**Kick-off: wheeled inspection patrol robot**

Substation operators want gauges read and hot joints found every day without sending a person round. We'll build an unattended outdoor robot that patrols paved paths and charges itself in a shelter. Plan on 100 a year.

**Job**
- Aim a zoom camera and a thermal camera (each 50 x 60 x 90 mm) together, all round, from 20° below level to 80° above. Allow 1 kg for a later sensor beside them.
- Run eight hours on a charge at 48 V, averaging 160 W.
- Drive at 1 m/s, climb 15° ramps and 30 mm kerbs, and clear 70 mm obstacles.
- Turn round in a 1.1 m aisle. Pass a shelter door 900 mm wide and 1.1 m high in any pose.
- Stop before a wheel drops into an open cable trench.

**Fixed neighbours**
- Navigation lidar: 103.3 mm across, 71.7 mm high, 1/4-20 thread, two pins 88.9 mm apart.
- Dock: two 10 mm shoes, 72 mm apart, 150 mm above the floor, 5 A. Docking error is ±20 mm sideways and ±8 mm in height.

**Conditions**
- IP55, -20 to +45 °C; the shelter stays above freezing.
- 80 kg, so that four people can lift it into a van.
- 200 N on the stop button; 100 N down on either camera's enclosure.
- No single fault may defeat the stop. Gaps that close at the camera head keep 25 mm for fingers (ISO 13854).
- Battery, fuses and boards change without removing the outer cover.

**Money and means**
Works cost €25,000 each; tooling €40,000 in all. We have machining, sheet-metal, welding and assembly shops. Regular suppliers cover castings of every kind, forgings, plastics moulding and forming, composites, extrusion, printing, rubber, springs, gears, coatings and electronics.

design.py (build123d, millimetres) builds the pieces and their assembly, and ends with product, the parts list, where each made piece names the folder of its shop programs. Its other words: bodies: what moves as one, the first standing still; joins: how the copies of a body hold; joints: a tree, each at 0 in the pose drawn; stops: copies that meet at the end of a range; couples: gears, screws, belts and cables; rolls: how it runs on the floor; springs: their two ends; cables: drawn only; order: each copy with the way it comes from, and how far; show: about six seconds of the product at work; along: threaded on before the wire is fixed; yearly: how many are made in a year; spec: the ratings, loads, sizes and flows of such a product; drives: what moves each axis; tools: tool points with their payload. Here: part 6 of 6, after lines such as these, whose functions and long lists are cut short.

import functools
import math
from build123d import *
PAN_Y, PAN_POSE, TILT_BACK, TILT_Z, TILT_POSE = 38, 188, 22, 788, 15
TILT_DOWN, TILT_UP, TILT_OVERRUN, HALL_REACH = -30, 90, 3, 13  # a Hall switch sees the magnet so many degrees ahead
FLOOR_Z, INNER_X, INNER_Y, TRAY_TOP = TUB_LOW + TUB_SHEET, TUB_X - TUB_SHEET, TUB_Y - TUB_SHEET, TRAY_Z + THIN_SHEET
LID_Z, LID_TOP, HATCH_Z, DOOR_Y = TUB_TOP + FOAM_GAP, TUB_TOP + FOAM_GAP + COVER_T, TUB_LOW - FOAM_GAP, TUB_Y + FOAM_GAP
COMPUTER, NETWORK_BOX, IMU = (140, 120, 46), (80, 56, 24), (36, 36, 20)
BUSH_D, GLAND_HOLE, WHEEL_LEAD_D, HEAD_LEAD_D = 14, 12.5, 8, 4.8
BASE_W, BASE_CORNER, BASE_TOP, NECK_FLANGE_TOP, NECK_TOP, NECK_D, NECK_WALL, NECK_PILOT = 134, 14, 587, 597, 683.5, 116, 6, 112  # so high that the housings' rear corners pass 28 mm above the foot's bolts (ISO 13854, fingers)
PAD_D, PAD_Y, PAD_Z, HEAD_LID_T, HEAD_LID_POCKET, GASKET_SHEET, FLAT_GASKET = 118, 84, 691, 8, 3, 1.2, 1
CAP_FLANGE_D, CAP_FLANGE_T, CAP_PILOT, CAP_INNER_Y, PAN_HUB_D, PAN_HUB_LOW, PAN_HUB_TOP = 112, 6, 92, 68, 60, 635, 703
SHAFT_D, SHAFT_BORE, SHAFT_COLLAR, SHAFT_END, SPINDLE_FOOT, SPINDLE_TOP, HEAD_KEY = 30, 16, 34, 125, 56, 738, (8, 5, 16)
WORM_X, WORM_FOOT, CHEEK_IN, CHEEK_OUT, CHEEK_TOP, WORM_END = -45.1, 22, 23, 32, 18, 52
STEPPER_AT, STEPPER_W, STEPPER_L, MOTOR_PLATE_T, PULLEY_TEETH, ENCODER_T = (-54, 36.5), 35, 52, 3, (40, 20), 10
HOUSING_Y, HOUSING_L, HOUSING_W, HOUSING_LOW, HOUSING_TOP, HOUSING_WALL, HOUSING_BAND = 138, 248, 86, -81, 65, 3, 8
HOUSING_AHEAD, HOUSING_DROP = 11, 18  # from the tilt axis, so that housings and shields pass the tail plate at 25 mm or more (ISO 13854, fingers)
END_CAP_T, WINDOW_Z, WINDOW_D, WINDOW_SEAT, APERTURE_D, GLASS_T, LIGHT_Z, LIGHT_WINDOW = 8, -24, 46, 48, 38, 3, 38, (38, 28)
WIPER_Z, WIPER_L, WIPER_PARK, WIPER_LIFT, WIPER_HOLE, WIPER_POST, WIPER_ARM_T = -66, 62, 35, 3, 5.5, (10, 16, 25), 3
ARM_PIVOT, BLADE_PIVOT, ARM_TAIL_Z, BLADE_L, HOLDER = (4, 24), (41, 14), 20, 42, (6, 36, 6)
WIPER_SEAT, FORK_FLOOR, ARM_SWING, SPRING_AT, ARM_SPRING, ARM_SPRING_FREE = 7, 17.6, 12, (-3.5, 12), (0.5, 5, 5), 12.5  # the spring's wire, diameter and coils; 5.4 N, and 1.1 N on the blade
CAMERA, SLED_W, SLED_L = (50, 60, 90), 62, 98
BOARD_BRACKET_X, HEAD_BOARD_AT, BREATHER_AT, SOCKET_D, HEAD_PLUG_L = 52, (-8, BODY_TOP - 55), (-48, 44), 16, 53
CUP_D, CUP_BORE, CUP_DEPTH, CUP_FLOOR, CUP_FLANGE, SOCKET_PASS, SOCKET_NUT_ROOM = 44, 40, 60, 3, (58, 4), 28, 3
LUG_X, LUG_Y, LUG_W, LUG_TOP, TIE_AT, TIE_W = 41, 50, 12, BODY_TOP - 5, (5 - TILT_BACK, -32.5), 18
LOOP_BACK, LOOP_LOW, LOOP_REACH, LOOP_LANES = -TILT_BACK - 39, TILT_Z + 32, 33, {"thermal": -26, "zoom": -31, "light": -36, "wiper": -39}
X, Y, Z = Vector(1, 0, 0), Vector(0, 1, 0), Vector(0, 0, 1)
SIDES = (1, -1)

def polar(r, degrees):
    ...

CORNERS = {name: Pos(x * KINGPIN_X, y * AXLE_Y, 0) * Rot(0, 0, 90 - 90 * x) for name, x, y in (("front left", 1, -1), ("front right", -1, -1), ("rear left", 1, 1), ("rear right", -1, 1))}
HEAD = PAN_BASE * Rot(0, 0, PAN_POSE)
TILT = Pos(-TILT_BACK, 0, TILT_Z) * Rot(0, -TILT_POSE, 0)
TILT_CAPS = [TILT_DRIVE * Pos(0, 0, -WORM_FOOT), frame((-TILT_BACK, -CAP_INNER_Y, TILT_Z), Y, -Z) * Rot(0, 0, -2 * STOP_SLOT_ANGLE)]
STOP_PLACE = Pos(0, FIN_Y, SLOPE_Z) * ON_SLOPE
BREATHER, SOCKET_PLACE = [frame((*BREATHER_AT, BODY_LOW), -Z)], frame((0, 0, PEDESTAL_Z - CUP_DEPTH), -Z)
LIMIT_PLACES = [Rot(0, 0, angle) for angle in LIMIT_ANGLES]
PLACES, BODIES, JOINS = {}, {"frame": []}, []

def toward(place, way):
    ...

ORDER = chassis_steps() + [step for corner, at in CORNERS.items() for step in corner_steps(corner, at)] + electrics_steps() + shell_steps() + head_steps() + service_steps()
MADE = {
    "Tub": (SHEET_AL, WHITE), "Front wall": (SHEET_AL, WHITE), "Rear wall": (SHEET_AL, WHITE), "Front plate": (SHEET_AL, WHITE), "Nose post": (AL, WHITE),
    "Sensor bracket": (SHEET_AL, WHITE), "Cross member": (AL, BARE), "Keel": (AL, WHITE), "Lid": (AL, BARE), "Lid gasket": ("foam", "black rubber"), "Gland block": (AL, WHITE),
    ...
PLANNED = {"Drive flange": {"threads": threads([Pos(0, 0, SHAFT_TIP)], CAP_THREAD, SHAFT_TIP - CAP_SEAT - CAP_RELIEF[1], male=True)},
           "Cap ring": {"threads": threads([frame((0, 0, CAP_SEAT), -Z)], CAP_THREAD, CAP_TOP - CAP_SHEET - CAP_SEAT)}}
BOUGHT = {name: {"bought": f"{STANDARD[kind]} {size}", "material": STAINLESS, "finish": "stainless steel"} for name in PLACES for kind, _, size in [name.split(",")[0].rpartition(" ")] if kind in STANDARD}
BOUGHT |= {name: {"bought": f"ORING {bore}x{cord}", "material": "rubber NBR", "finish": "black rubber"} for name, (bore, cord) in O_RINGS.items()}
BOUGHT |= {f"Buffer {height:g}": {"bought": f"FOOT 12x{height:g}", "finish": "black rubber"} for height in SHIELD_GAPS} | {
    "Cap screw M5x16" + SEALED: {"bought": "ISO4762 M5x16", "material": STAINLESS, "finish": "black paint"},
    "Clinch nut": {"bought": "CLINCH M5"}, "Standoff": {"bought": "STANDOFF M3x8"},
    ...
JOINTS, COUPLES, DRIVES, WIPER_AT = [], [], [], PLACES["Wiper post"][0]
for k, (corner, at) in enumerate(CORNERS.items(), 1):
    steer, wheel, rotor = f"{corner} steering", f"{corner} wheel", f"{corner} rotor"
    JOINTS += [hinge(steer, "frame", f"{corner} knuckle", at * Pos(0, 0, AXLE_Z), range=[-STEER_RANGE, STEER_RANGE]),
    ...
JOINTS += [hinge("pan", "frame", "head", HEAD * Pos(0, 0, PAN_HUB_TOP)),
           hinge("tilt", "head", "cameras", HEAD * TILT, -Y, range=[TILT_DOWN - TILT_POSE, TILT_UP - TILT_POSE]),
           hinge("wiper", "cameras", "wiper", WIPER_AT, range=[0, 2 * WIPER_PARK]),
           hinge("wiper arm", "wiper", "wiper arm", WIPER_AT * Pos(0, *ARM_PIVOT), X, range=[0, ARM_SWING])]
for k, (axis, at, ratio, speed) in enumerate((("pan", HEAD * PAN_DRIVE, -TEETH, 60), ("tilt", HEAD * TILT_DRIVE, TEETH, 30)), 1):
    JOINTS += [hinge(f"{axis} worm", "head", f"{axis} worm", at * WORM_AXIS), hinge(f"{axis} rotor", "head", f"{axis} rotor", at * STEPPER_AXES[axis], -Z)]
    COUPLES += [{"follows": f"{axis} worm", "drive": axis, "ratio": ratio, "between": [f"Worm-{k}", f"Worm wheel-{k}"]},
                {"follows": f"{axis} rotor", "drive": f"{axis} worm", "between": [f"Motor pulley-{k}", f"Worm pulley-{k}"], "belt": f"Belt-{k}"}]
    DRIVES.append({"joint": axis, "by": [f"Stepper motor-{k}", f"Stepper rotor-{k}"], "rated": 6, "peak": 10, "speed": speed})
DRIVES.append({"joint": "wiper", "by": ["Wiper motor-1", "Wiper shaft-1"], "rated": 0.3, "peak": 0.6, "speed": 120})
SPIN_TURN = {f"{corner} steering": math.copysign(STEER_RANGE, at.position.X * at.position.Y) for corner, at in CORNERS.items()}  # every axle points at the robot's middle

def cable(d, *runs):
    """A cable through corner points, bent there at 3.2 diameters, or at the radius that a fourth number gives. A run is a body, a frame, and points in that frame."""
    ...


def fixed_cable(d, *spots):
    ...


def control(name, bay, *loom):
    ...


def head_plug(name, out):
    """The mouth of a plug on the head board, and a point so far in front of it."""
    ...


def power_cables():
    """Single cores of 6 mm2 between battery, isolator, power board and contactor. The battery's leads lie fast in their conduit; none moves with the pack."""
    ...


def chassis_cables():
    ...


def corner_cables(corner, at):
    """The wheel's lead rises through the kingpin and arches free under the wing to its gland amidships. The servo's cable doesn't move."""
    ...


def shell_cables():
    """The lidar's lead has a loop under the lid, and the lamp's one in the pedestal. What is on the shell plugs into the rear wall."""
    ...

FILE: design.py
def head_cables():
    tilt, ring_low, socket_top = HEAD * TILT, SPINDLE_TOP - 24, SOCKET_PLACE.position.Z + 10
    stepper_side, cap_back = STEPPER_AT[0] + STEPPER_W / 2, HOUSING_AHEAD + HOUSING_L / 2 + FLAT_GASKET
    camera_back, (camera_z, light_z, wiper_z) = cap_back - CAMERA[2] - 4, [z - HOUSING_DROP for z in (WINDOW_Z, LIGHT_Z, WIPER_Z)]

    def in_head(d, *spots):
        return cable(d, ("head", HEAD, *spots))

    def through_shaft(d, name, rise, z, *spots):
        """From the tie the lead hangs free in a loop. It rolls, and gives the 30 mm that the slot takes up between 90 degrees up and 30 down."""
        y, under = LOOP_LANES[name], LUG_TOP - d / 2
        loop = [(TIE_AT[0] + 10, y, under), (LOOP_BACK, y, under), (LOOP_BACK, y, LOOP_LOW)]
        return cable(d, ("head", HEAD, *rise, *loop), ("cameras", tilt, (LOOP_REACH + 9, y, LOOP_LOW - TILT_Z - 7), (LOOP_REACH, y, z), (0, y, z), *spots))

    def from_top(name):
        mouth, out = head_plug(name, 12)
        return [mouth, out, (out[0] - 6, LOOP_LANES[name], LUG_TOP - 2)]

    def from_side(name, out):
        mouth, front = head_plug(name, out)
        return [mouth, front, (*front[:2], LUG_TOP - 14), (front[0] - 6, LOOP_LANES[name], LUG_TOP - 1)]

    def coil(side, top, low, reach, turns):
        """One of two leads that swell from the pan axis into a coil, and close on it again."""
        steps = [k / (8 * turns) for k in range(8 * turns + 1)]
        spots = [polar(side * (3 + (reach - 3) * math.sin(math.pi * t) ** 2), 90 + 360 * turns * t) for t in steps]
        return [(x, PAN_Y + y, top + (low - top) * t, 3 * HEAD_LEAD_D) for (x, y), t in zip(spots, steps)]

    def down_the_column(side):
        """The coil's 160 mm of slack let the head be lifted until a hand reaches its plug."""
        tail = SOCKET_PLACE.position.Z - SOCKET_NUT_ROOM - HEAD_PLUG_L
        return [(0, PAN_Y + side * 3, tail), *coil(side, tail - 5, LID_Z + 2, 37, 2), (0, PAN_Y + side * 3, 323)]

    def to_limit(k, name):
        (mouth, front), (x, y, z) = head_plug(name, 8), (TILT_CAPS[1] * LIMIT_PLACES[k] * Pos(26, 0, 7)).position
        return in_head(2, mouth, front, (front[0], y + 5, z), (x, y + 8, z), (x, y, z))

    pan_motor, tilt_motor = head_plug("pan motor", 0)[0], head_plug("tilt motor", 0)[0]
    return [
        *[fixed_cable(HEAD_LEAD_D, (0, PAN_Y + side * 3, ring_low), *coil(side, BASE_TOP + 7, socket_top + 4, 17, 1), (0, PAN_Y + side * 3, socket_top)) for side in SIDES],
        fixed_cable(HEAD_LEAD_D, *down_the_column(1), *control("head", 267, 322)[::-1]),
        fixed_cable(HEAD_LEAD_D, *down_the_column(-1), (-70, -12, 324), (-70, -12, TRAY_TOP + NETWORK_BOX[2])),
        in_head(3, *head_plug("slip ring", 12), (14, 0, SPINDLE_TOP + 10.5), (3.5, 0, SPINDLE_TOP + 10.5)),
        in_head(2.5, *head_plug("pan encoder", 12), (27, -16, SPINDLE_TOP), (48, -16, SPINDLE_TOP), (48, -12, PAN_HUB_TOP + 4), (27.5, -12, PAN_HUB_TOP + 4)),
        in_head(2.5, pan_motor, (20, pan_motor[1], pan_motor[2]), (5, pan_motor[1], PAN_HUB_TOP + 50.8), (stepper_side, pan_motor[1], PAN_HUB_TOP + 50.8)),
        in_head(2.5, tilt_motor, (STEPPER_L - CHEEK_OUT - TILT_BACK, *tilt_motor[1:])),
        in_head(2.5, *head_plug("tilt encoder", 12), (27, 64, TILT_Z), (30 - TILT_BACK, 64, TILT_Z)),
        to_limit(0, "down limit"), to_limit(1, "up limit"),
        through_shaft(3.5, "thermal", from_top("thermal"), 0, (0, HOUSING_Y + 6, 0), (20, HOUSING_Y + 6, camera_z), (camera_back, HOUSING_Y + 6, camera_z)),
        through_shaft(3.5, "zoom", from_top("zoom"), 0, (0, -HOUSING_Y - 6, 0), (20, -HOUSING_Y - 6, camera_z), (camera_back, -HOUSING_Y - 6, camera_z)),
        through_shaft(2, "light", from_side("light", 13), 3.5, (0, -HOUSING_Y, 3.5), (0, -HOUSING_Y, light_z), (cap_back - 20, -HOUSING_Y, light_z)),
        through_shaft(2, "wiper", from_side("wiper", 17), -3.5, (0, -HOUSING_Y, -3.5), (0, -HOUSING_Y, wiper_z), (cap_back - 45, -HOUSING_Y, wiper_z)),
    ]


# Supply rails
#   48 V, 27 A rated and 59 A at peak: battery (60 A) with its own 70 A fuse, drawer plug, conduit, one pole of the isolator, 60 A fuse on the power board; 6 mm2 cores.
#     The rear contacts charge it at 5 A through a 10 A fuse, the isolator's other pole and a diode: with the key off, the dock feeds nothing.
#     The battery reports charge, current and temperature on CAN; the controller also measures the pack, the drive bus and the dock.
#   48 V drives, 2 x 12 A rated and 2 x 28 A at peak: contactor (100 A), a 30 A fuse a side, 4 mm2 cores to that side's rear driver, then its front driver.
#     A 10 ohm resistor charges the bus first; the controller closes the contactor once the bus is within 3 V of the pack.
#     The chopper on the left front driver's bus takes the braking energy (65 J from full speed) above 57 V, whatever the contactor and the pack do.
#     Each driver feeds one wheel motor (4.2 A, 10 A at peak) with its brake and encoder through the 8 mm hybrid lead in the kingpin (1 mm2 phases),
#     and one steering servo (1.7 A, 4 A at peak) with its encoder through the 5 mm cable in the gland block. The 4 mm cables carry CAN, safe torque off and brake release.
#   24 V, 6 A: converter, fuses on the power board; computer; switch, which passes it on to radio and lidar; controller board.
#     Controller board: lamp (low-side switch), sonars and pit sensors (one RS-485 chain), inertial unit (5 V, serial), safety relay, head logic.
#   Two safe rails of 24 V, one from each contact of the safety relay, each in a cable and a plug of its own, apart from the relay's supply.
#     The stop button's two contacts hold the relay; the reset button arms it, through the contactor's mirror contact.
#     Channel 1, 3 A: the contactor's coil and the precharge, and through a diode and a fuse the head's motors. Channel 2, 0.2 A: the drivers' safe torque off inputs,
#     and the coil of a relay on the controller board that breaks the head's motor rail; the controller reads its mirror contact.
#     Either alone takes the power from wheels, steering and head and closes the brakes, and nothing in the head can feed back into either.
#     The controller reads the press from the relay's signalling contact, and then opens the coil's low side and disables the head's drivers as well.
#     It reads back both channels and the head's motor rail, and won't close the contactor again if one of them stayed live.
#   24 V from outside, 2 A: a hand battery on the capped rear socket lifts the four brakes through the drivers, so that a dead robot can be pushed.
#   24 V head, two rails of 2 A: controller board, column, plug under the socket cup, slip ring, head board.
#     Motor rail (safe): two stepper drivers (1.5 A a phase), wiper bridge. Logic rail: fill light switch, and 12 V, 1 A for both cameras.
#     Each camera's video comes back on one pair, through head board, slip ring and plug, to the switch.
#   5 V and 3.3 V, 0.5 A: regulators on the controller and head boards; axis encoders, limit switches and the wiper's potentiometer.
CABLES = power_cables() + chassis_cables() + [lead for corner in CORNERS.items() for lead in corner_cables(*corner)] + shell_cables() + head_cables()

product = {
    "name": "Wheeled inspection patrol robot",
    "yearly": 100,
    "pieces": {name: {"folder": name.lower().replace(" ", "_"), "material": material, "finish": finish, **PLANNED.get(name, {})} for name, (material, finish) in MADE.items()} | BOUGHT,
    "bodies": BODIES,
    "joins": JOINS,
    "joints": JOINTS,
    "stops": [{"joint": "wiper arm", "at": 0, "between": ["Wiper blade-1", "Zoom cap-1"]}, {"joint": "wiper arm", "at": ARM_SWING, "between": ["Wiper arm-1", "Wiper post-1"]}],
    "springs": [{"copy": "Wiper spring-1", "from": ["wiper", tuple((WIPER_AT * Pos(0, *SPRING_AT)).position)], "to": ["wiper arm", tuple((WIPER_AT * Pos(0, SPRING_AT[0], ARM_TAIL_Z)).position)]}],
    "couples": COUPLES,
    "drives": DRIVES,
    "tools": [{"on": "Zoom cap-1", "at": tuple((PLACES["Zoom cap"][0] * Pos(0, WINDOW_Z, END_CAP_T)).position), "payload_kg": 1}],
    "rolls": {"along": [0, -1, 0], "wheels": [[f"{corner} wheel", f"Tyre-{k}"] for k, corner in enumerate(CORNERS, 1)]},
    "cables": CABLES,
    "order": ORDER,
    "show": [
        {"move": {"roll": 500, "pan": 82, "tilt": -TILT_POSE}, "seconds": 1.8},
        {"move": {**SPIN_TURN, "pan": 150, "tilt": 55}, "seconds": 1.5},
        {"move": {"wiper": 2 * WIPER_PARK}, "light": True, "seconds": 0.6},
        {"move": {"wiper": 0, "tilt": TILT_DOWN - TILT_POSE, "pan": 40}, "seconds": 1.3},
        {"move": {**dict.fromkeys(SPIN_TURN, 0), "pan": 0, "tilt": 0}, "seconds": 1.2},
    ],
    "spec": {"grams": 80000, "volts": 48, "watts": 160, "ip": 55, "run_hours": 8, "use": "vehicle, outdoor",
             "loads": [{"on": "Emergency stop button-1", "newtons": 200, "way": toward(STOP_PLACE, -Z)}, {"on": "Camera housing-1", "newtons": 100, "way": [0, 0, -1]}]},
}
